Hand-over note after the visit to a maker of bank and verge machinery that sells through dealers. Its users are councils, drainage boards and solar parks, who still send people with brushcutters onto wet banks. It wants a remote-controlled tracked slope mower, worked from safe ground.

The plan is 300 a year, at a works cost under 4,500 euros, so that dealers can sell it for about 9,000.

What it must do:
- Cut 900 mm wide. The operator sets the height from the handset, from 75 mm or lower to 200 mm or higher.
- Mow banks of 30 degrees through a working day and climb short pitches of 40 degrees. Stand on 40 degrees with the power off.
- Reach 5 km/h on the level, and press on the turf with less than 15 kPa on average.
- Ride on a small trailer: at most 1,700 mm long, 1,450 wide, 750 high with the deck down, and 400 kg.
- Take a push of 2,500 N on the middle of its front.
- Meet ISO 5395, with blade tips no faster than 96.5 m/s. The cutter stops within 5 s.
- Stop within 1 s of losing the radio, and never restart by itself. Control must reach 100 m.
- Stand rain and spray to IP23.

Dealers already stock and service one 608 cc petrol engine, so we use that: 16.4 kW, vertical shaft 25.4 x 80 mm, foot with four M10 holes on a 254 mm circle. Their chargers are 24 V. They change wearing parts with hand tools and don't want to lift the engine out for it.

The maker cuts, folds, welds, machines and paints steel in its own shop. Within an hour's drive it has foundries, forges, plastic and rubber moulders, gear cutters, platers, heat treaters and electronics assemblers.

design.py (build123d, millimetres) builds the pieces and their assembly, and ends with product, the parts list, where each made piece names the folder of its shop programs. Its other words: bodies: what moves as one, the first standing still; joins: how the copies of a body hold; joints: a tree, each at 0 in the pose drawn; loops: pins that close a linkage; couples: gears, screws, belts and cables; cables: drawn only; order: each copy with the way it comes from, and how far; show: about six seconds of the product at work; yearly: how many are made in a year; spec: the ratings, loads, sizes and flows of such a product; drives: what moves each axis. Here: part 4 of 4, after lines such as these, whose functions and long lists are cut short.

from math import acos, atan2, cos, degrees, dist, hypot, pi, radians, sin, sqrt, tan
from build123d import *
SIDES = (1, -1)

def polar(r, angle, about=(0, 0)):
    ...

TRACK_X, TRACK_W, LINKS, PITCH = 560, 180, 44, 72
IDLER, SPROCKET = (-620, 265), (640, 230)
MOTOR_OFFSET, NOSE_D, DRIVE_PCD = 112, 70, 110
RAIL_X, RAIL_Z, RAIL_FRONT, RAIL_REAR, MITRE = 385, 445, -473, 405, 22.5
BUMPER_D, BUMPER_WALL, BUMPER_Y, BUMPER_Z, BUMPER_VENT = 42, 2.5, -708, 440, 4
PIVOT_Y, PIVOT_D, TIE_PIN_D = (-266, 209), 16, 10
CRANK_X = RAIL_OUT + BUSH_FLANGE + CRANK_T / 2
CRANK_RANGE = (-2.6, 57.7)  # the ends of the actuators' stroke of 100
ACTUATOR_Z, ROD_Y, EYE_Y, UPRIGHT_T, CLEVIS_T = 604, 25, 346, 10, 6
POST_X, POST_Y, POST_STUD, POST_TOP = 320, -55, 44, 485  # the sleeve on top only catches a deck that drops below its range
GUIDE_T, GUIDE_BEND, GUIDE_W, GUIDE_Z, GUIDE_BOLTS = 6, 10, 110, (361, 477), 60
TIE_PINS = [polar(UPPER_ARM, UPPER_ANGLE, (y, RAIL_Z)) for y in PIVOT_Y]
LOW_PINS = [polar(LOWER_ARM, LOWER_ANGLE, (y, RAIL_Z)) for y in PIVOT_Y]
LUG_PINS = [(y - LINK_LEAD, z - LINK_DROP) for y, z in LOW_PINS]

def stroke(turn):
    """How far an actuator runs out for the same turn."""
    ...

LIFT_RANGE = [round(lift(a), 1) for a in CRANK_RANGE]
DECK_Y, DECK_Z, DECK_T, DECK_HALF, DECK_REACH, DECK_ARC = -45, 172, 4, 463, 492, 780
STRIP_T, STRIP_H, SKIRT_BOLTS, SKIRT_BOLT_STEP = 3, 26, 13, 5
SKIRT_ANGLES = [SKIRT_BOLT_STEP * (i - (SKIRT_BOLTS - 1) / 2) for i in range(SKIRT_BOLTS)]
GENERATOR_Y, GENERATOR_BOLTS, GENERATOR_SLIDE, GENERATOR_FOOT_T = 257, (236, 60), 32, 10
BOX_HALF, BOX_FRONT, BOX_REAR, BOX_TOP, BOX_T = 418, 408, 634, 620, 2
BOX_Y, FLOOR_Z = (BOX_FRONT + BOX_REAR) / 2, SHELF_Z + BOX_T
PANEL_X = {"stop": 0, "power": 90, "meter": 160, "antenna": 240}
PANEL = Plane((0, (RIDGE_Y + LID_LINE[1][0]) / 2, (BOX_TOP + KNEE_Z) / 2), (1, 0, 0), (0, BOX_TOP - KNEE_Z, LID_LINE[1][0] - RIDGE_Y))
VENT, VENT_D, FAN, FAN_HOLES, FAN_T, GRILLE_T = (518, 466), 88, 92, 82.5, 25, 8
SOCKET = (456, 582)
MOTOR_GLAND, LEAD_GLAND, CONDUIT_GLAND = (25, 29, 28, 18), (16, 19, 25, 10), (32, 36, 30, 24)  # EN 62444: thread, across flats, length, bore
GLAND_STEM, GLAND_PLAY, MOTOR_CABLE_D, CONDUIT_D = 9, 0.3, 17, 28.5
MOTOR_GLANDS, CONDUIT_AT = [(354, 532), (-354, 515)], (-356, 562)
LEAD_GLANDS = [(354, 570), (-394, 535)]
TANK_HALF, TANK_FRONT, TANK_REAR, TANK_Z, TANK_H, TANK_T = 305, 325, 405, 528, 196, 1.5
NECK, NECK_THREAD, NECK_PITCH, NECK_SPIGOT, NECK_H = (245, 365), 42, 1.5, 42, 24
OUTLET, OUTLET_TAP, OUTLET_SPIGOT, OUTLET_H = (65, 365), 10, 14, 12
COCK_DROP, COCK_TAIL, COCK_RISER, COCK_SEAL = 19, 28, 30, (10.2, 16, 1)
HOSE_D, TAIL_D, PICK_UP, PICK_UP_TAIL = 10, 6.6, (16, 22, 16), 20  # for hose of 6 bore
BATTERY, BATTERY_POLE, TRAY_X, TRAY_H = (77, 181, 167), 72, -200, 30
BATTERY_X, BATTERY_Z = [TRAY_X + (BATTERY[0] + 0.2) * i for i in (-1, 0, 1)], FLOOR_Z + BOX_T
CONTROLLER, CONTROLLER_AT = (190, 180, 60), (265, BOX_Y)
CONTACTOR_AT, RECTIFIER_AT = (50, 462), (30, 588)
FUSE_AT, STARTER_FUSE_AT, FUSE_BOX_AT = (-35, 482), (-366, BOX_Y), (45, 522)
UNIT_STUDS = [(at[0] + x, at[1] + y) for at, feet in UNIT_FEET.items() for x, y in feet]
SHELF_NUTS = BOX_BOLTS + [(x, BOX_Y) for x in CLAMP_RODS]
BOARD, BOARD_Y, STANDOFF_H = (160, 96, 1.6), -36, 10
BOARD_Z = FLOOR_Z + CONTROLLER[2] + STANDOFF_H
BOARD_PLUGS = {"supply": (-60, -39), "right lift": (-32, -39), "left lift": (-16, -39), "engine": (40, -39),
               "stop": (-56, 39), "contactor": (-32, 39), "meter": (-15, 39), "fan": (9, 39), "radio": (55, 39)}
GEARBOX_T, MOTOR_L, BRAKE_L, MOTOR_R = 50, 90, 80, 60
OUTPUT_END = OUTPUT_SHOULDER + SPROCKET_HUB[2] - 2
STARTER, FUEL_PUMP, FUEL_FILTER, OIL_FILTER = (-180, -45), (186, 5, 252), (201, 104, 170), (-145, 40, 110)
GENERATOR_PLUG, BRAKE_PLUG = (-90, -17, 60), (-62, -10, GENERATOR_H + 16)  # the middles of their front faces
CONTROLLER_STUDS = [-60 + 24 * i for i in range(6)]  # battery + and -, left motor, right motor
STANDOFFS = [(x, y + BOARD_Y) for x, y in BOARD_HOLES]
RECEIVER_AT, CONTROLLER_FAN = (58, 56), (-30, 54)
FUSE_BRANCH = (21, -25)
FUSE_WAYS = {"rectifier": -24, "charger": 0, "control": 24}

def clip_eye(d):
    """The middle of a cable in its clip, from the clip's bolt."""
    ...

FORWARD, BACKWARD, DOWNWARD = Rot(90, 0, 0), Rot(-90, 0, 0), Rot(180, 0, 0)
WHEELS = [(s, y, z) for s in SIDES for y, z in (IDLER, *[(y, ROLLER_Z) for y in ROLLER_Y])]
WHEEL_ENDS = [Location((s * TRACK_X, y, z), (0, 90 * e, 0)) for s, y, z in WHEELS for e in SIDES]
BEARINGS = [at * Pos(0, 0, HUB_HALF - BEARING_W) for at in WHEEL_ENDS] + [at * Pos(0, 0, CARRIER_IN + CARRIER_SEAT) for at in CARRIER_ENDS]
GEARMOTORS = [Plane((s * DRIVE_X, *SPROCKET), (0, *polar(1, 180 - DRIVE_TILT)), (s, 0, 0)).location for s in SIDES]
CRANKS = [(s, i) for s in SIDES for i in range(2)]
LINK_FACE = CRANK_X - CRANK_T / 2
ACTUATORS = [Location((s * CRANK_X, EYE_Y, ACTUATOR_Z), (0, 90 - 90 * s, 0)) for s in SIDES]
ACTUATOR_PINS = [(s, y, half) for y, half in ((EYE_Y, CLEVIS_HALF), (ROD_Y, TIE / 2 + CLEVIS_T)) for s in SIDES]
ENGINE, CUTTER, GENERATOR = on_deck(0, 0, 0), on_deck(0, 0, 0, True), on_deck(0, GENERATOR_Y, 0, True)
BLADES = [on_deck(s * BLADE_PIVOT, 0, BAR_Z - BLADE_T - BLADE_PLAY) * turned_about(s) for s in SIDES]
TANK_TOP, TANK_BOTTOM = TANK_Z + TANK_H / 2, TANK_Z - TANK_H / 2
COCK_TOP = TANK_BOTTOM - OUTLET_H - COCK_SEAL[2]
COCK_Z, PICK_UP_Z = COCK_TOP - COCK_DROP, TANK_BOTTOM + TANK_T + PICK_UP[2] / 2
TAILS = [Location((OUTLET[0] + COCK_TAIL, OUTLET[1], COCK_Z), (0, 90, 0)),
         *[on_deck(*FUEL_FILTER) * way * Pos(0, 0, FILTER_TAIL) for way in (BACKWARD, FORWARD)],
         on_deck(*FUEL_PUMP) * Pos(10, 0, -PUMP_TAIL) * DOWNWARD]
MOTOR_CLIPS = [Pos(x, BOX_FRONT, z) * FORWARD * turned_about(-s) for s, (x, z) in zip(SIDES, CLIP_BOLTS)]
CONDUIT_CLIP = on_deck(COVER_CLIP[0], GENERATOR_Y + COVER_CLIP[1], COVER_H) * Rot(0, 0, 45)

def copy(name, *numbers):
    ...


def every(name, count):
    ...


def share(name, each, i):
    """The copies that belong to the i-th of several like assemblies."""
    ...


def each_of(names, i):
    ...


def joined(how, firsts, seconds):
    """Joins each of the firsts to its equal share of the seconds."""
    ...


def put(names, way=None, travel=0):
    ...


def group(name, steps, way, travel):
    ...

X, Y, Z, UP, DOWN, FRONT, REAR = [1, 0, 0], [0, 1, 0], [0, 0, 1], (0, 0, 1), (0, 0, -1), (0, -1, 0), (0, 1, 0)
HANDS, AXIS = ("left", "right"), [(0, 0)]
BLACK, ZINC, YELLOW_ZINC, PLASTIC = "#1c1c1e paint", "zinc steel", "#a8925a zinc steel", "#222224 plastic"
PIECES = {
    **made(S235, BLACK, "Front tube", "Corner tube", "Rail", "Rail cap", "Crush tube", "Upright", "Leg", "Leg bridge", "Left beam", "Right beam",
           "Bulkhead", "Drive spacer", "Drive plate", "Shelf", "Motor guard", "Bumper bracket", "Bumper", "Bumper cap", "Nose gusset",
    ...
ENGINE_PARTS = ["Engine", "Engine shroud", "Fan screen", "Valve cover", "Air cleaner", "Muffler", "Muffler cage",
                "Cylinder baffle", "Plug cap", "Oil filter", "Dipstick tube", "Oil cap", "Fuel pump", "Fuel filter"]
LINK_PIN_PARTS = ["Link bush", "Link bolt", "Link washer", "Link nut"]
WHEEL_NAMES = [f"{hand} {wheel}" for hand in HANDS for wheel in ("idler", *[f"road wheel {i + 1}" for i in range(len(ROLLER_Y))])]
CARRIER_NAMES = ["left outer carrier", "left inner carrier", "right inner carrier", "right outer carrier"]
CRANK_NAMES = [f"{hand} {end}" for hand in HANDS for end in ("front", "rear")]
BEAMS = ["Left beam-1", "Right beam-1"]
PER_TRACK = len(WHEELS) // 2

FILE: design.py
BODIES = {
    "frame": ["Front tube-1"],
    "deck": [*each_of(["Deck top", "Doubler", "Front rim", "Rear rim", "Skirt", "Skirt strip", "Generator", "Generator brake", "Generator cover",
                       "Belt", "Belt guard", "Conduit clip", "Clip bolt", "Clip nut", *ENGINE_PARTS], 0), *copy("Hose clip", 2, 3, 4),
             *[c for name in ("Side rim", "Deck rib", "Post foot", "Guide post", "Stop sleeve", "Post washer", "Post nut") for c in every(name, 2)],
             *[c for name in ("Deck lug", "Foot washer", "Foot bolt", "Foot nut", "Engine bolt", "Generator nut", "Generator washer", "Generator bolt",
                             "Cover bolt", "Cover nut", "Guard bolt", "Guard nut") for c in every(name, 4)],
             *every("Skirt bolt", SKIRT_BOLTS), *every("Skirt nut", SKIRT_BOLTS), *[c for name in LINK_PIN_PARTS for c in share(name, 4, 1)]],
    "cutter": [*each_of(["Crankshaft", "Cutter key", "Engine pulley", "Cutter hub", "Carrier bar", "Centre washer", "Centre bolt"], 0), *every("Bar bolt", 4),
               *[c for name in ("Blade bush", "Blade bolt", "Blade washer", "Blade nut") for c in every(name, 2)]],
    "generator rotor": each_of(["Generator shaft", "Generator key", "Generator pulley", "Pulley washer", "Pulley bolt"], 0),
    **{f"blade {n}": copy("Blade", n) for n in (1, 2)},
    **{f"{hand} sprocket": each_of(["Output shaft", "Output key", "Sprocket hub", "Sprocket", "Hub washer", "Hub bolt"], i) + share("Sprocket bolt", 4, i)
       for i, hand in enumerate(HANDS)},
    **{name: share("Wheel hub", 1, i) + share("Wheel dish", 2, i) + share("Bearing outer ring", 2, i) for i, name in enumerate(WHEEL_NAMES)},
    **{name: each_of(["Carrier wheel", "Circlip"], i) + share("Bearing outer ring", 1, len(WHEEL_ENDS) + i) for i, name in enumerate(CARRIER_NAMES)},
    **{f"{name} crank": each_of(["Crank", "Crank bush", *LINK_PIN_PARTS], i) for i, name in enumerate(CRANK_NAMES)},
    **{f"{name} link": each_of(["Link"], i) for i, name in enumerate(CRANK_NAMES)},
    **{f"{hand} tie bar": [*each_of(["Tie bar", "Rod bolt"], i), *each_of(["Actuator nut"], i + 2),
                           *[c for name in ("Clevis lug", "Tie pin", "Tie washer", "Tie clip") for c in share(name, 2, i)]] for i, hand in enumerate(HANDS)},
    **{f"{hand} actuator": each_of(["Actuator", "Actuator tube"], i) for i, hand in enumerate(HANDS)},
    **{f"{hand} rod": each_of(["Actuator rod"], i) for i, hand in enumerate(HANDS)},
}


def hinge(name, on, at, axis=X, moves=None, **more):
    return {"name": name, "type": "hinge", "on": on, "moves": moves or name, "at": list(at), "axis": axis, **more}


# Two settings are clamped by nuts and bolts: each idler slides 50 back and 30 forward, and the generator 16 each way; drawn fixed
STROKE = [round(stroke(a), 1) for a in CRANK_RANGE]
JOINTS = [
    *[hinge(f"{hand} drive", "frame", (s * TRACK_X, *SPROCKET), moves=f"{hand} sprocket") for s, hand in zip(SIDES, HANDS)],
    *[hinge(name, "frame", (s * TRACK_X, y, z)) for name, (s, y, z) in zip(WHEEL_NAMES, WHEELS)],
    *[hinge(name, "frame", at.position) for name, at in zip(CARRIER_NAMES, BEARINGS[len(WHEEL_ENDS):])],
    {"name": "deck lift", "type": "slide", "on": "frame", "moves": "deck", "at": [POST_X, POST_Y, GUIDE_Z[1]], "axis": Z, "range": LIFT_RANGE,
     "holds_by": ["Actuator tube-1", "Actuator rod-1"]},
    hinge("cutter", "deck", (0, DECK_Y, DECK_Z), list(DOWN)),  # clockwise from above, which tightens its bolt
    hinge("generator rotor", "deck", GENERATOR.position, list(DOWN)),
    *[hinge(f"blade {i + 1}", "cutter", at.position, Z, holds_by="load") for i, at in enumerate(BLADES)],
    *[hinge(f"{name} crank", "frame", (s * CRANK_X, PIVOT_Y[i], RAIL_Z)) for name, (s, i) in zip(CRANK_NAMES, CRANKS)],
    *[hinge(f"{name} link", f"{name} crank", (s * LINK_FACE, *LOW_PINS[i])) for name, (s, i) in zip(CRANK_NAMES, CRANKS)],
    *[hinge(f"{hand} tie bar", f"{hand} rear crank", (s * CRANK_X, *TIE_PINS[1])) for s, hand in zip(SIDES, HANDS)],
    *[hinge(f"{hand} actuator", "frame", at.position) for hand, at in zip(HANDS, ACTUATORS)],
    *[{"name": f"{hand} lift", "type": "slide", "on": f"{hand} actuator", "moves": f"{hand} rod", "at": list(at.position), "axis": list(FRONT), "range": STROKE}
      for hand, at in zip(HANDS, ACTUATORS)],
]

LOOPS = [
    *[{"between": [f"{name} link", "deck"], "at": [s * LINK_FACE, *LUG_PINS[i]], "axis": X} for name, (s, i) in zip(CRANK_NAMES, CRANKS)],
    *[{"between": [f"{hand} tie bar", f"{hand} front crank"], "at": [s * CRANK_X, *TIE_PINS[0]], "axis": X} for s, hand in zip(SIDES, HANDS)],
    *[{"between": [f"{hand} rod", f"{hand} tie bar"], "at": [s * CRANK_X, ROD_Y, ACTUATOR_Z], "axis": X} for s, hand in zip(SIDES, HANDS)],
]


def by_track(name, side, wheel):
    return {"follows": name, "drive": f"{HANDS[side]} drive", "between": [wheel, f"Sprocket-{side + 1}"], "belt": f"Track-{side + 1}"}


COUPLES = [
    *[by_track(name, i // PER_TRACK, f"Wheel dish-{2 * i + 1}") for i, name in enumerate(WHEEL_NAMES)],
    *[by_track(name, i // 2, f"Carrier wheel-{i + 1}") for i, name in enumerate(CARRIER_NAMES)],
    {"follows": "generator rotor", "drive": "cutter", "between": ["Generator pulley-1", "Engine pulley-1"], "belt": "Belt-1"},
]

# Welds are MIG: butts at the mitres, flush rings round the crush tubes, fillets elsewhere. The tank's are TIG, and leak-tested.
JOINS = [
    *joined("weld", ["Front tube-1"], every("Corner tube", 2) + every("Bumper bracket", 2)),
    *joined("weld", every("Corner tube", 2), every("Rail", 2)),
    *joined("weld", every("Corner tube", 2), every("Nose gusset", 2)),
    *[j for name, count in (("Rail cap", 2), ("Crush tube", 4), ("Upright", 2), ("Leg", 4)) for j in joined("weld", every("Rail", 2), every(name, count))],
    *[j for name, count in (("Leg", 4), ("Drive spacer", 2), ("Tension housing", 2), ("Tension lug", 2), ("Carrier post", 2), ("Bulkhead", 2))
      for j in joined("weld", BEAMS, every(name, count))],
    *[j for firsts in (BEAMS, every("Tension housing", 2), every("Tension lug", 2)) for j in joined("weld", firsts, every("Tension web", 2))],
    *[j for firsts in (copy("Leg", 1, 3), every("Tension housing", 2)) for j in joined("weld", firsts, every("Leg bridge", 4))],
    *joined("weld", every("Drive spacer", 2), every("Drive plate", 2)),
    *joined("weld", ["Shelf-1"], every("Drive plate", 2) + copy("Leg", 2, 4)),
    *joined("press", ["Shelf-1"], every("Shelf nut", len(SHELF_NUTS))),
    *joined("weld", ["Motor guard-1"], every("Drive plate", 2)),
    *joined("weld", ["Bumper-1"], every("Bumper bracket", 2) + every("Bumper cap", 2) + every("Nose gusset", 2) + ["Nose plate-1"]),
    *joined("weld", ["Nose plate-1"], every("Nose gusset", 2)),
    *joined("weld", every("Carrier post", 2), every("Carrier axle", 2)),
    *[j for name in ("Idler fork", "Slider plug") for j in joined("weld", every("Slider", 2), every(name, 2))],
    *joined("weld", every("Wheel hub", len(WHEELS)), every("Wheel dish", len(WHEEL_ENDS))),
    *joined("press", every("Wheel hub", len(WHEELS)), every("Bearing outer ring", len(WHEEL_ENDS))),
    *joined("press", every("Wheel axle", len(WHEELS)), every("Bearing inner ring", len(WHEEL_ENDS))),
    *joined("press", every("Carrier wheel", 4), share("Bearing outer ring", 4, len(WHEEL_ENDS) // 4)),
    *joined("snap", every("Carrier wheel", 4), every("Circlip", 4)),
    *joined("press", every("Carrier axle", 2), share("Bearing inner ring", 4, len(WHEEL_ENDS) // 4)),
    *joined("weld", ["Deck top-1"], ["Doubler-1", "Front rim-1", "Rear rim-1", *every("Side rim", 2), *every("Deck rib", 2), *every("Deck lug", 4),
                                     *every("Generator nut", 4)]),
    *[j for side in every("Side rim", 2) for j in joined("weld", [side], ["Front rim-1", "Rear rim-1", *every("Deck rib", 2)])],
    *joined("weld", ["Doubler-1"], every("Deck rib", 2)),
    *joined("press", ["Deck top-1"], every("Guard nut", 4) + every("Cover nut", 4)),
    *joined("press", ["Generator cover-1"], ["Clip nut-1"]),
    *joined("weld", every("Post foot", 2), every("Guide post", 2)),
    *joined("weld", every("Tie bar", 2), every("Clevis lug", 4)),
    *joined("press", every("Crank", 4), every("Crank bush", 4)),
    *joined("press", every("Guide bracket", 2), every("Guide bush", 4)),
    *joined("weld", ["Box body-1"], every("Box side", 2) + ["Battery tray-1"]),
    *joined("press", ["Box body-1"], every("Clinch nut", 10) + copy("Clip nut", 2, 3) + every("Unit stud", len(UNIT_STUDS))),
    *joined("glue", ["Motor controller-1"], ["Receiver-1"]),  # by its adhesive foam
    *joined("glue", ["Relay board-1"], ["Tilt sensor-1"]),  # its pins are soldered too
    *joined("weld", ["Tank shell-1"], ["Tank front-1", "Filler neck-1", "Tank outlet-1", *every("Tank end", 2)]),
    *joined("weld", ["Tank front-1"], every("Tank end", 2)),
    *joined("clamp", ["Fuel cock-1", "Fuel filter-1", "Fuel filter-1", "Fuel pump-1"], every("Hose clip", 4)),
    *joined("rests", ["Tank shell-1"], ["Fuel pick-up-1"]),
]


def from_sides(name, each, travel, inside=False, first=0):
    """The left copies, then the right ones, each from its own side or from the middle."""
    return [put(share(name, each, first + i), (-s if inside else s, 0, 0), travel) for i, s in enumerate(SIDES)]


def bearing(i):
    return each_of(["Bearing inner ring", "Bearing outer ring"], i)


def wheel_steps(i):
    ends = [(2 * i + k, (e, 0, 0)) for k, e in enumerate(SIDES)]
    return [put(share("Wheel hub", 1, i)), *[put(share("Wheel dish", 1, k), way, 40) for k, way in ends],
            put(bearing(ends[0][0]), ends[0][1], 30), put(share("Wheel axle", 1, i), ends[1][1], 140), put(bearing(ends[1][0]), ends[1][1], 40),
            *[put(share("Axle collar", 1, k), way, 20) for k, way in ends]]


def axle_bolts(i):
    return [put(share(name, 1, 2 * i + k), (e, 0, 0), 30) for k, e in enumerate(SIDES) for name in ("Axle washer", "Axle bolt")]


def frame_steps():
    steps = [put(["Front tube-1"]), *from_sides("Corner tube", 1, 60), put(every("Rail", 2), REAR, 60), put(every("Rail cap", 2), REAR, 20),
             *from_sides("Crush tube", 2, 55), *from_sides("Upright", 1, 30), *from_sides("Leg", 2, 80)]
    for i, s in enumerate(SIDES):
        steps += group(f"{HANDS[i]} beam", [put([BEAMS[i]]), put(each_of(["Bulkhead"], i), DOWN, 130),
                                            *[put(each_of([name], i), UP, 60) for name in ("Tension housing", "Tension lug", "Tension web", "Carrier post")],
                                            put(each_of(["Carrier axle"], i), (s, 0, 0), 100),
                                            *[put(each_of([name], i), (-s, 0, 0), 20) for name in ("Drive spacer", "Drive plate")]], (s, 0, 0), 100)
    return steps + [put(every("Leg bridge", 4), UP, 60), *group("shelf", [put(["Shelf-1"]), put(every("Shelf nut", len(SHELF_NUTS)), DOWN, 10)], REAR, 350),
                    put(["Motor guard-1"], REAR, 100), put(every("Bumper bracket", 2), FRONT, 30),
                    *group("bumper", [put(["Bumper-1"]), put(every("Bumper cap", 2), REAR, 20)], FRONT, 200),
                    *[{"put": each_of(["Nose gusset"], i), "path": [[50 * s, 0, 0], [0, 35, 20], [0, 0, 200]]} for i, s in enumerate(SIDES)],
                    put(["Nose plate-1"], UP, 120)]


def undercarriage_steps(i):
    out, first = (SIDES[i], 0, 0), i * PER_TRACK
    steps = []
    for w in range(first + 1, first + PER_TRACK):
        steps += group(WHEEL_NAMES[w], wheel_steps(w), DOWN, 130) + axle_bolts(w)
    steps += group(f"{HANDS[i]} tensioner", [put(each_of(["Slider"], i)), put(each_of(["Slider plug"], i), REAR, 30),
                                             put(each_of(["Idler fork"], i), FRONT, 20),
                                             put(each_of(["Tension rod"], i), REAR, 30),
                                             *[put(each_of([name], i), REAR, 140) for name in ("Jam nut", "Tension nut")],
                                             *group(WHEEL_NAMES[first], wheel_steps(first), FRONT, 130), *axle_bolts(first)], FRONT, 420)
    steps.append(put(each_of(["Tension nut"], i + 2), REAR, 55))
    for k, e in enumerate(SIDES):
        c, way = 2 * i + k, (e, 0, 0)
        steps += group(CARRIER_NAMES[c], [put(share("Carrier wheel", 1, c)), put(bearing(len(WHEEL_ENDS) + c), way, 30),
                                          put(share("Circlip", 1, c), way, 15)], way, 35)
        steps += [put(share(name, 1, c), way, 35) for name in ("Carrier washer", "Carrier bolt")]
    return steps + [
        {"put": each_of(["Gearmotor", "Motor brake", "Output shaft"], i), "path": [[-SIDES[i] * (OUTPUT_END + 5), 0, 0], [0, 0, -200]]},
        put(share("Gearmotor bolt", 4, i), out, 30), put(each_of(["Output key"], i), UP, 20),
        *group(f"{HANDS[i]} sprocket", [put(each_of(["Sprocket hub"], i)), put(each_of(["Sprocket"], i), out, 30),
                                        put(share("Sprocket bolt", 4, i), out, 35)], out, 120),
        *[put(each_of([name], i), out, 30) for name in ("Hub washer", "Hub bolt")],
        {"put": each_of(["Track"], i), "in_place": "wound"}]  # endless; levered on while the idler is slid back by 50


def deck_steps():
    outwards = [(*polar(1, a - 90), 0) for a in SKIRT_ANGLES]
    steps = [put(["Deck top-1"]), put(every("Guard nut", 4), UP, 10), put(every("Cover nut", 4) + every("Generator nut", 4), DOWN, 10),
             put(["Doubler-1"], DOWN, 20), put(every("Deck rib", 2), DOWN, 25), put(every("Side rim", 2), DOWN, 20),
             put(["Front rim-1", "Rear rim-1"], DOWN, 20), put(every("Deck lug", 4), UP, 20)]
    for i in range(2):
        steps += group(f"{HANDS[i]} post", [put(each_of(["Post foot"], i)), put(each_of(["Guide post"], i), UP, 20)], UP, 30)
    steps += [put(every("Foot washer", 4), UP, 10), put(every("Foot bolt", 4), UP, 35), put(every("Foot nut", 4), DOWN, 20),
              put(["Skirt-1"], FRONT, 30), put(["Skirt strip-1"], FRONT, 30)]
    for i, (x, y, _) in enumerate(outwards):
        steps += [put(each_of(["Skirt bolt"], i), (x, y, 0), 25), put(each_of(["Skirt nut"], i), (-x, -y, 0), 15)]
    below = lambda *names: [put([name + "-1"], DOWN, 80) for name in names]
    return steps + [
        put(each_of([*ENGINE_PARTS, "Crankshaft"], 0), UP, 120), put(every("Engine bolt", 4), DOWN, 35),
        put(["Hose clip-2"], REAR, 20), put(["Hose clip-3"], FRONT, 20), {"put": ["Hose clip-4"], "path": [[0, 0, -15], [45, 0, 0], [0, 0, 300]]},
        put(each_of(["Generator", "Generator brake", "Generator shaft"], 0), UP, 60),
        put(every("Generator washer", 4), UP, 10), put(every("Generator bolt", 4), UP, 30),
        put(["Generator key-1", "Cutter key-1"], (1, 0, 0), 15), *below("Generator pulley", "Pulley washer", "Pulley bolt", "Engine pulley"),
        {"put": ["Belt-1"], "in_place": "wound"},  # endless; laid on while the generator is slid forward
        *below("Belt guard"), put(every("Guard bolt", 4), DOWN, 15),
        *group("cutter", [put(["Cutter hub-1"]), *below("Carrier bar"), put(every("Bar bolt", 4), DOWN, 30),
                          *[put(every(name, 2), DOWN, 50) for name in ("Blade", "Blade bush", "Blade bolt")],
                          *[put(every(name, 2), UP, 30) for name in ("Blade washer", "Blade nut")]], DOWN, 80),
        *below("Centre washer", "Centre bolt"),
        *group("cover", [put(["Generator cover-1"]), put(["Clip nut-1"], DOWN, 10), put(["Conduit clip-1"], UP, 10), put(["Clip bolt-1"], UP, 20)], UP, 160),
        put(every("Cover bolt", 4), UP, 20)]


def lift_steps():
    steps = []
    for i, s in enumerate(SIDES):
        steps += group(f"{HANDS[i]} guide", [put(each_of(["Guide bracket"], i)), put(share("Guide bush", 2, i), UP, 20)], (-s, 0, 0), 40)
    steps += [*from_sides("Bracket bolt", 2, 75), *from_sides("Bracket nut", 2, 20, True), *group("deck", deck_steps(), DOWN, 530),
              *[put(every(name, 2), UP, 50) for name in ("Stop sleeve", "Post washer", "Post nut")]]
    for k, (s, _) in enumerate(CRANKS):
        steps += group(f"{CRANK_NAMES[k]} crank", [put(each_of(["Crank"], k)), put(each_of(["Crank bush"], k), (-s, 0, 0), 15)], (s, 0, 0), 20)
    steps += [*from_sides("Pivot pin", 2, 80), *from_sides("Pivot washer", 2, 20, True), put(every("Pivot clip", 4), UP, 35)]
    for first in (0, 2):
        steps += from_sides("Link bolt", 2, 35, first=first) + from_sides("Link bush", 2, 30, True, first)
    steps += from_sides("Link", 2, 30, True)
    for first in (0, 2):
        steps += from_sides("Link washer", 2, 20, True, first) + from_sides("Link nut", 2, 20, True, first)
    for i, hand in enumerate(HANDS):
        steps += group(f"{hand} tie bar", [put(each_of(["Tie bar"], i)), put(share("Clevis lug", 2, i), UP, 30)], UP, 40)
    return steps + [*from_sides("Tie pin", 2, 40), *from_sides("Tie washer", 2, 15, True), put(every("Tie clip", 4), UP, 25)]


def box_steps():
    panel, behind = tuple(PANEL.z_dir), tuple(-PANEL.z_dir)
    inside = (each_of(["Motor controller", "Contactor", "Main fuse", "Starter fuse", "Fuse box", "Rectifier"], 0), every("Unit nut", len(UNIT_STUDS)),
              ["Receiver-1"], every("Standoff", len(STANDOFFS)), ["Relay board-1"], ["Tilt sensor-1"], every("Board screw", len(STANDOFFS)))
    box = [put(["Box body-1"]), put(every("Unit stud", len(UNIT_STUDS)), DOWN, 20), put(every("Clinch nut", 6) + copy("Clip nut", 2, 3), REAR, 10),
           put(copy("Clinch nut", 7, 8, 9, 10), FRONT, 10), put(["Battery tray-1"], UP, 280), *from_sides("Box side", 1, 20),
           put([*every("Motor gland", 2), *every("Lead gland", 2), "Conduit gland-1", *every("Cable clip", 2)], FRONT, 15),
           put([*every("Motor gland nut", 2), *every("Lead gland nut", 2), "Conduit nut-1"], REAR, 12), put(copy("Clip bolt", 2, 3), FRONT, 15),
           *from_sides("Vent grille", 1, 20), put(["Fan-1"], (-1, 0, 0), 20), put(every("Fan screw", 4), (1, 0, 0), 45),
           put(every("Grille screw", 4), (-1, 0, 0), 20), *from_sides("Vent nut", 4, 12, True), *[put(names, UP, 60) for names in inside],
           put(["Charging socket-1", "Isolator-1"], (1, 0, 0), 40), put(copy("Panel nut", 5, 6), (-1, 0, 0), 40)]
    lid = [put(["Lid-1"]), put(each_of(["Stop button", "Power switch", "Voltmeter", "Antenna"], 0), panel, 50), put(every("Panel nut", 4), behind, 45)]
    tank = [put(["Tank shell-1"]), put(["Filler neck-1"], UP, 10), put(["Tank outlet-1"], DOWN, 10), *from_sides("Tank end", 1, 20),
            put(["Tank front-1"], FRONT, 20), put(["Cock seal-1"], DOWN, 5), put(["Fuel pick-up-1"], UP, TANK_H + NECK_H + 5),
            put(["Fuel cock-1"], DOWN, COCK_RISER + 5), put(["Hose clip-1"], (1, 0, 0), 20), put(["Filler cap-1"], UP, 15)]
    return [*group("box", box, UP, 320), put(every("Box bolt", 4), UP, 60),
            *[put(copy("Battery", n), UP, 290) for n in (1, 2, 3)], put(every("Battery rod", 2), UP, 15), put(["Battery clamp-1"], UP, 25),
            put(every("Battery nut", 2), UP, 20),
            *group("lid", lid, UP, 160), put(every("Lid screw", 2), FRONT, 15), put(copy("Lid screw", 3, 4, 5, 6), REAR, 15),
            {"group": "tank", "steps": tank}, {"put": ["@tank"], "path": [[0, -20, 0], [0, 0, 260]]}, put(every("Tank bolt", 4), FRONT, 15)]


ORDER = [*frame_steps(), *undercarriage_steps(0), *undercarriage_steps(1), *lift_steps(), *box_steps(),
         *[put(each_of(["Actuator", "Actuator tube", "Actuator rod"], i), UP, 100) for i in range(2)],
         *from_sides("Actuator bolt", 1, 55), *from_sides("Rod bolt", 1, 55),
         *[{"put": copy("Actuator nut", i + 1), "path": [[-24 * s, 0, 0], [0, 0, 80]]} for i, (s, _, _) in enumerate(ACTUATOR_PINS)]]

# Electrics
#   24 V drive rail: Battery-2 and -3 in series (20 Ah), through Main fuse (200 A), Isolator and Contactor (300 A) to Motor controller; 35 mm2,
#     166 A with both motors at their rating and 246 A for seconds at their peak.
#   28 V charge, on the batteries' side of Main fuse and Isolator: Generator (1.5 kW, three single cores of 6 mm2) to Rectifier (55 A) to Fuse box
#     (60 A); Charging socket to Fuse box (15 A).
#   24 V control rail, from behind the Isolator: through Fuse box (15 A) and Power switch (16 A) to Relay board; 2.5 mm2, 9 A with both actuators
#     running. So the Isolator stops travel, lift and engine, and the batteries charge with it off.
#   5 V rail: the regulator on Relay board, 50 mA, for its controller, Tilt sensor and Receiver, whose Antenna sits on the lid.
#   12 V starting rail: Battery-1 (charged by the engine's own coil), through Starter fuse (125 A) to the starter; 16 mm2, 120 A for seconds.
#     Its 10 A branch feeds Relay board, and through it the starter's solenoid (4 A), the fuel-cut valve (0.5 A) and Generator brake (2 A); 1 mm2.
#   Travel motors and their brakes: one bridge and one brake output of Motor controller each, by an orange cable of 2 x 16 + 2 x 1 mm2.
#     Downhill it charges the batteries up to 30 V, and beyond that brakes on the shorted windings.
#   Actuators: relays K1 and K2 reverse both, by four-core 1 mm2, with two cores for the signal contact. Starter's solenoid: K3. Fan and Voltmeter: Relay board, fused at 1 A.
#   Engine: K4 opens the fuel-cut valve and frees Generator brake; when it drops it also earths the ignition. A broken lead stops the engine too.
#   Stop button: in the feed to all relay coils and the Contactor's coil, so it cuts travel, lift, spark and fuel, and all brakes fall in.
#     K5 holds that feed by its own contact: after a stop it stays dead until Power switch is turned to start.
#   Radio: 0.4 s without pulses drops the relays and the Contactor; they come back only after the handset's run switch has been off.
#   Tilt lock: beyond the set angle K1 and K2 only lower the deck, and the Contactor drops unless both actuators' signal contacts, in series, are closed.
#     It comes back only with the deck right down, and after the run switch has been off.
RED, DARK, ORANGE = "#c02018 rubber", "black rubber", "#e0501c rubber"
WAYS = {"+x": [1, 0, 0], "-x": [-1, 0, 0], "+y": [0, 1, 0], "-y": [0, -1, 0], "+z": [0, 0, 1], "-z": [0, 0, -1], "panel": list(PANEL.z_dir)}


def cable(d, finish, *stations):
    """Stations are (x, y, z), with a heading where it matters; a body's name holds for those that follow it."""
    body, through = "frame", []
    for station in stations:
        if isinstance(station, str):
            body = station
        else:
            through.append([body, list(station[:3]), *[WAYS.get(w) or list(w) for w in station[3:]]])
    return {"d": d, "finish": finish, "through": through}


def along(at, aside=(0, 0), way=1):
    """A station beside the z axis of a place."""
    plane = Plane(at)
    return *plane.from_local_coords(aside), tuple(plane.z_dir * way)


def pole(battery, end, way):
    return BATTERY_X[battery], BOX_Y + end * BATTERY_POLE, BATTERY_Z + BATTERY[2] + 6, way


def stud(i, way):
    return CONTROLLER_AT[0] - CONTROLLER[0] / 2 - 3, BOX_Y + CONTROLLER_STUDS[i], FLOOR_Z + 40, way


def header(name, way, dx=0):
    x, y = BOARD_PLUGS[name]
    return CONTROLLER_AT[0] + x + dx, BOX_Y + BOARD_Y + y, BOARD_Z + BOARD[2] + 10, way


def to_lid(name, dx=0, depth=40):
    """With a loop, so that the lid can be lifted off and laid back."""
    x = PANEL_X[name] + dx
    return [(x + 14, 590, 490 + dx, "-x"), (x - 10, 540, 475 + dx, "-y"), (x, 514, 500 + dx, "+z"), (*PANEL.from_local_coords((x, 0, -depth)), "panel")]


def through_wall(at, gland=LEAD_GLAND):
    return [(at[0], y, at[1], "-y") for y in (BOX_FRONT + GLAND_STEM, BOX_FRONT - gland[2])]


def fuse_stud(at, end, way):
    return at[0], at[1] + 25 * end, FLOOR_Z + 38, way


def fuse_way(name, end, way):
    """The common bar's studs are the front ones."""
    return FUSE_BOX_AT[0] + FUSE_WAYS[name], FUSE_BOX_AT[1] + 15 * end, FLOOR_Z + 32, way


def contactor_stud(end, way):
    return CONTACTOR_AT[0] + 14 * end, CONTACTOR_AT[1], FLOOR_Z + 76, way


def isolator_stud(end, way):
    return 48 - BOX_HALF + BOX_T, SOCKET[0] + 12 * end, SOCKET[1], way


def on_receiver(dx, way):
    return CONTROLLER_AT[0] + RECEIVER_AT[0] + dx, BOX_Y + RECEIVER_AT[1], FLOOR_Z + CONTROLLER[2] + 15, way


def on_rectifier(x, y, way):
    return RECTIFIER_AT[0] + x, RECTIFIER_AT[1] + y, FLOOR_Z + 13, way


def to_motor(s):
    """Down the box's front through its clip, which keeps it clear of the rising deck."""
    end = GEARMOTORS[s < 0] * Pos(MOTOR_OFFSET + MOTOR_R + 6, 0, -GEARBOX_T - MOTOR_L - 18)
    x, y, z = (MOTOR_CLIPS[s < 0] * clip_eye(MOTOR_CABLE_D)).position
    return [*through_wall(MOTOR_GLANDS[s < 0], MOTOR_GLAND), (s * 335, 329, MOTOR_GLANDS[s < 0][1] - 54, "-z"),
            (x, y, z + 4, "-z"), (*end.position, "+y")]


def to_actuator(s):
    return [*through_wall(LEAD_GLANDS[s < 0]), f"{HANDS[s < 0]} actuator", *[(-385, 352, 566, "+z"), (-360, 340, 606)] * (s < 0),
            (s * (CRANK_X - 22), EYE_Y - 40, ACTUATOR_Z - 12 * s, "+x" if s > 0 else "-x")]


# The conduit hangs from the box to the generator's cover, with slack for the whole lift; its cores lie so about its axis.
CONDUIT = [("frame", Pos(CONDUIT_AT[0], BOX_FRONT - CONDUIT_GLAND[2], CONDUIT_AT[1]) * FORWARD),
           ("deck", Plane((-235, 268, 338), (0, 0, 1), (1, 0, 0)).location),
           *[("deck", CONDUIT_CLIP * clip_eye(CONDUIT_D) * FORWARD * Pos(0, 0, z) * Rot(0, 0, 90)) for z in (-8, 20)]]
CORES = {"starter plus": (-4.2, 5.2), "starter minus": (4.2, 5.2), "engine": (0, -1.5), "phases": [(-6.6, -2.8), (0, -8.2), (6.6, -2.8)]}


def in_conduit(aside=(0, 0)):
    return [station for body, at in CONDUIT for station in (body, along(at, aside))]


def to_deck(aside):
    return [(CONDUIT_AT[0] + aside[0], BOX_FRONT + GLAND_STEM, CONDUIT_AT[1] + aside[1], "-y"), *in_conduit(aside)]


def to_starter(end):
    return [*to_deck(CORES["starter plus" if end > 0 else "starter minus"]), (-112, 110, 340 - 5 * end),
            (STARTER[0] + 7 * end, DECK_Y + STARTER[1] + 34, DECK_Z + 160, "-y")]


def on_generator(plug, dx=0):
    return plug[0] + dx, DECK_Y + GENERATOR_Y + plug[1], DECK_Z + plug[2], "+y"


def on_tail(i, way):
    return along(TAILS[i] * Pos(0, 0, -5), way=way)


ENGINE_PLUG = (-60, DECK_Y + 118, DECK_Z + 175)
CABLES = [
    cable(11, RED, pole(1, 1, "+x"), pole(2, 1, "+x")),
    cable(11, RED, pole(2, -1, "+x"), (-85, 450, 515, "+x"), (-36, 456, 455, "-z"), fuse_stud(FUSE_AT, -1, "-z")),
    cable(11, RED, fuse_stud(FUSE_AT, 1, "+z"), (-36, 490, 500, "+z"), (-120, 470, 582, "-x"), isolator_stud(1, "-x")),
    cable(11, RED, isolator_stud(-1, "+x"), (-60, 444, 582, "+x"), (36, 460, 485, "-z"), contactor_stud(-1, "-z")),
    cable(11, RED, contactor_stud(1, "+z"), (96, 461, 450, "+x"), (130, 461, 416, "-z"), stud(0, "+x")),
    cable(11, DARK, pole(1, -1, "+x"), (-130, 478, 532), (-30, 514, 536, "+x"), (104, 485, 430, "-z"), stud(1, "+x")),
    cable(MOTOR_CABLE_D, ORANGE, stud(2, "-x"), (112, 509, 435, "+z"), (190, 500, 505, "+x"), (290, 490, 530, "+x"), *to_motor(1)),
    cable(MOTOR_CABLE_D, ORANGE, stud(4, "-x"), (90, 565, 402), (-30, 572, 470), (-135, 545, 548, "-x"), (-285, 495, 540, "-x"), *to_motor(-1)),
    cable(6, RED, fuse_stud(FUSE_AT, -1, "+x"), (2, 482, 400), fuse_way("rectifier", -1, "-z")),
    cable(4, RED, contactor_stud(-1, "+y"), (52, 495, 405), fuse_way("control", -1, "-z")),
    cable(4, RED, fuse_way("control", 1, "+z"), (112, 548, 440, "+x"), (135, 578, 458, "+y"), *to_lid("power", -5)),
    cable(4, RED, header("supply", "+z", -3.8), (180, 480, 462, "+y"), *to_lid("power", 5)),
    cable(4, DARK, header("supply", "+z", 3.8), (180, 452, 445, "-x"), (145, 474, 405, "-z"), stud(1, "+x")),
    cable(5, DARK, header("stop", "+z", -3.8), (165, 575, 455), *to_lid("stop")),
    cable(4, DARK, header("stop", "+z", 3.8), (190, 570, 470), *to_lid("power")),
    cable(5, DARK, header("contactor", "+z"), (190, 522, 460, "-x"), (120, 530, 462, "-x"), (CONTACTOR_AT[0], CONTACTOR_AT[1] + 18, FLOOR_Z + 70, "-z")),
    cable(3, DARK, header("meter", "+z"), (240, 560, 475, "+y"), *to_lid("meter")),
    cable(3, DARK, header("fan", "+z"), (310, 530, 455), (BOX_HALF - BOX_T - FAN_T, *VENT, "+x")),
    cable(4, DARK, header("radio", "+z"), (326, 550, 445, "+y"), on_receiver(10, "-z")),
    cable(3, DARK, on_receiver(-15, "+z"), (294, 585, 428, "-x"), (280, 592, FLOOR_Z + CONTROLLER[2], "-z")),
    cable(3, DARK, on_receiver(0, "+z"), *to_lid("antenna", depth=24)),
    cable(7, DARK, header("left lift", "+z"), (262, 456, 530), (325, 462, 570, "+x"), *to_actuator(1)),
    cable(7, DARK, header("right lift", "+z"), (225, 440, 510), (100, 426, 545, "-x"), (-250, 440, 538, "-x"), (-362, 452, 537, "-x"), *to_actuator(-1)),
    cable(8, RED, pole(0, 1, "-x"), (-325, 588, 515, "-x"), (-366, 560, 455, "-z"), fuse_stud(STARTER_FUSE_AT, 1, "-z")),
    cable(8, RED, fuse_stud(STARTER_FUSE_AT, -1, "+z"), (-374, 496, 520, "+z"), *to_starter(1)),
    cable(8, DARK, pole(0, -1, "+z"), (-315, 452, 558, "-x"), *to_starter(-1)),
    cable(3, RED, (STARTER_FUSE_AT[0] + FUSE_BRANCH[0], BOX_Y + FUSE_BRANCH[1], FLOOR_Z + 32, "+z"), (-332, 575, 460, "+y"), (-300, 622, 462, "+x"),
          (200, 622, 462, "+x"), (318, 575, 480, "-y"), (300, 490, 500, "-y"), header("engine", "-z", 5)),
    *[cable(5, DARK, on_rectifier(-50, 16 + 6 * i, "-x"), (-110, 622, 400 + 6 * i, "-x"), (-304, 622, 410 + 6 * i, "-x"), (-358 + 6 * i, 524, 480, "+z"),
            *to_deck(aside), (-84 + 7 * i, 128, 331, "-y"), (-92 + 7 * i, 92, 285, "-z"), on_generator(GENERATOR_PLUG, 7 * i - 7))
      for i, aside in enumerate(CORES["phases"])],
    cable(7, DARK, header("engine", "+z", -5), (290, 490, 490, "+y"), (200, 612, 470, "-x"), (-312, 621, 440, "-x"), (-366, 545, 500, "+z"),
          *to_deck(CORES["engine"]), (-88, 150, 352, "-y"), (*ENGINE_PLUG, "-y")),
    cable(5, DARK, "deck", (*ENGINE_PLUG, "+y"), (-58, 105, 310, "-z"), on_generator(BRAKE_PLUG)),
    cable(CONDUIT_D, PLASTIC, *in_conduit()),
    cable(6, RED, on_rectifier(-50, -22, "-x"), (-42, 562, 378, "+z"), (-8, 545, 410, "+x"), fuse_way("rectifier", 1, "-z")),
    cable(6, DARK, on_rectifier(50, -25, "+x"), (118, 520, 360, "-y"), stud(1, "+x")),
    cable(3, RED, (BOX_HALF - 26, SOCKET[0] + 4, SOCKET[1], "-x"), (130, 480, 590, "-x"), (50, 520, 500, "-z"), fuse_way("charger", 1, "-z")),
    cable(3, DARK, (BOX_HALF - 26, SOCKET[0] - 4, SOCKET[1], "-x"), (220, 465, 570), (140, 478, 460, "-z"), stud(1, "+x")),
    # fuel hoses, 6 bore: pick-up to cock, inside the tank; cock to filter, with a loop for the lift; filter to pump
    cable(8, "#d8c84a rubber", (*OUTLET, COCK_TOP + COCK_RISER - 10, "+z"), (125, OUTLET[1], 545, "+x"), (185, OUTLET[1], 490, "-z"),
          (NECK[0] - 6, NECK[1], PICK_UP_Z, "+x")),
    cable(HOSE_D, "#b8b4a8 rubber", on_tail(0, 1), (215, 335, 385), "deck", (275, 235, 300, "-y"), on_tail(1, -1)),
    cable(HOSE_D, DARK, "deck", on_tail(2, 1), on_tail(3, -1)),
]

product = {
    "name": "Remote-controlled tracked slope mower 608-90",
    "yearly": 300,
    "pieces": PIECES,
    "bodies": BODIES,
    "joins": JOINS,
    "joints": JOINTS,
    "loops": LOOPS,
    "couples": COUPLES,
    # Travel: 3.2 N m x 45 x 0.9 at 107 rpm and 83 A, which holds on 36 degrees; 45 degrees ask 147 N m and 94 A. On the level, at 28 V,
    # it runs 133 rpm, which is 5.2 km/h on nine links of 72. The brake holds 360 N m.
    "drives": [*[{"joint": f"{hand} drive", "by": each_of(["Gearmotor", "Output shaft"], i), "rated": 130, "peak": 191, "speed": 800, "brake": True}
                 for i, hand in enumerate(HANDS)],
               *[{"joint": f"{hand} lift", "by": each_of(["Actuator", "Actuator rod"], i), "rated": 4000, "peak": 4000, "speed": 10, "brake": True}
                 for i, hand in enumerate(HANDS)],
               {"joint": "cutter", "by": ["Engine-1", "Crankshaft-1"], "rated": 40, "peak": 44, "speed": 12000, "brake": True}],
    "cables": CABLES,
    "order": ORDER,
    "show": [{"move": {"deck lift": LIFT_RANGE[1], "left drive": 240, "right drive": 240}, "seconds": 1.5},
             {"move": {"deck lift": 20, "cutter": 1080}, "seconds": 1.5, "steady": True},
             {"move": {"cutter": 2520, "left drive": 960, "right drive": 960}, "seconds": 2, "steady": True},
             {"move": {"cutter": 3240, "left drive": 1320, "right drive": 600, "deck lift": 0}, "seconds": 1, "steady": True}],
    "spec": {
        "size": [1300, 1400, 620], "grams": 342000,
        "volts": 24, "watts": 4200, "ip": 23, "hot": {"Muffler-1": 350},  # estimates, as are the loads
        "work": [{"drive": "left lift", "by": "motor", "out": "deck lift", "travel": 160, "newtons": 1030, "rated": 4000}],
        "loads": [{"joint": "left drive", "newton_metres": 191}, {"joint": "cutter", "newton_metres": 44},
                  {"on": "Bumper-1", "newtons": 2500, "way": list(REAR), "at": [0, BUMPER_Y - BUMPER_D / 2, BUMPER_Z]}],
        "flows": [{"of": "petrol", "bar": 0.07, "in": [*NECK, TANK_TOP + NECK_H / 2], "out": [OUTLET[0] + COCK_TAIL - 2, OUTLET[1], COCK_Z], "bore": 4}],
    },
}
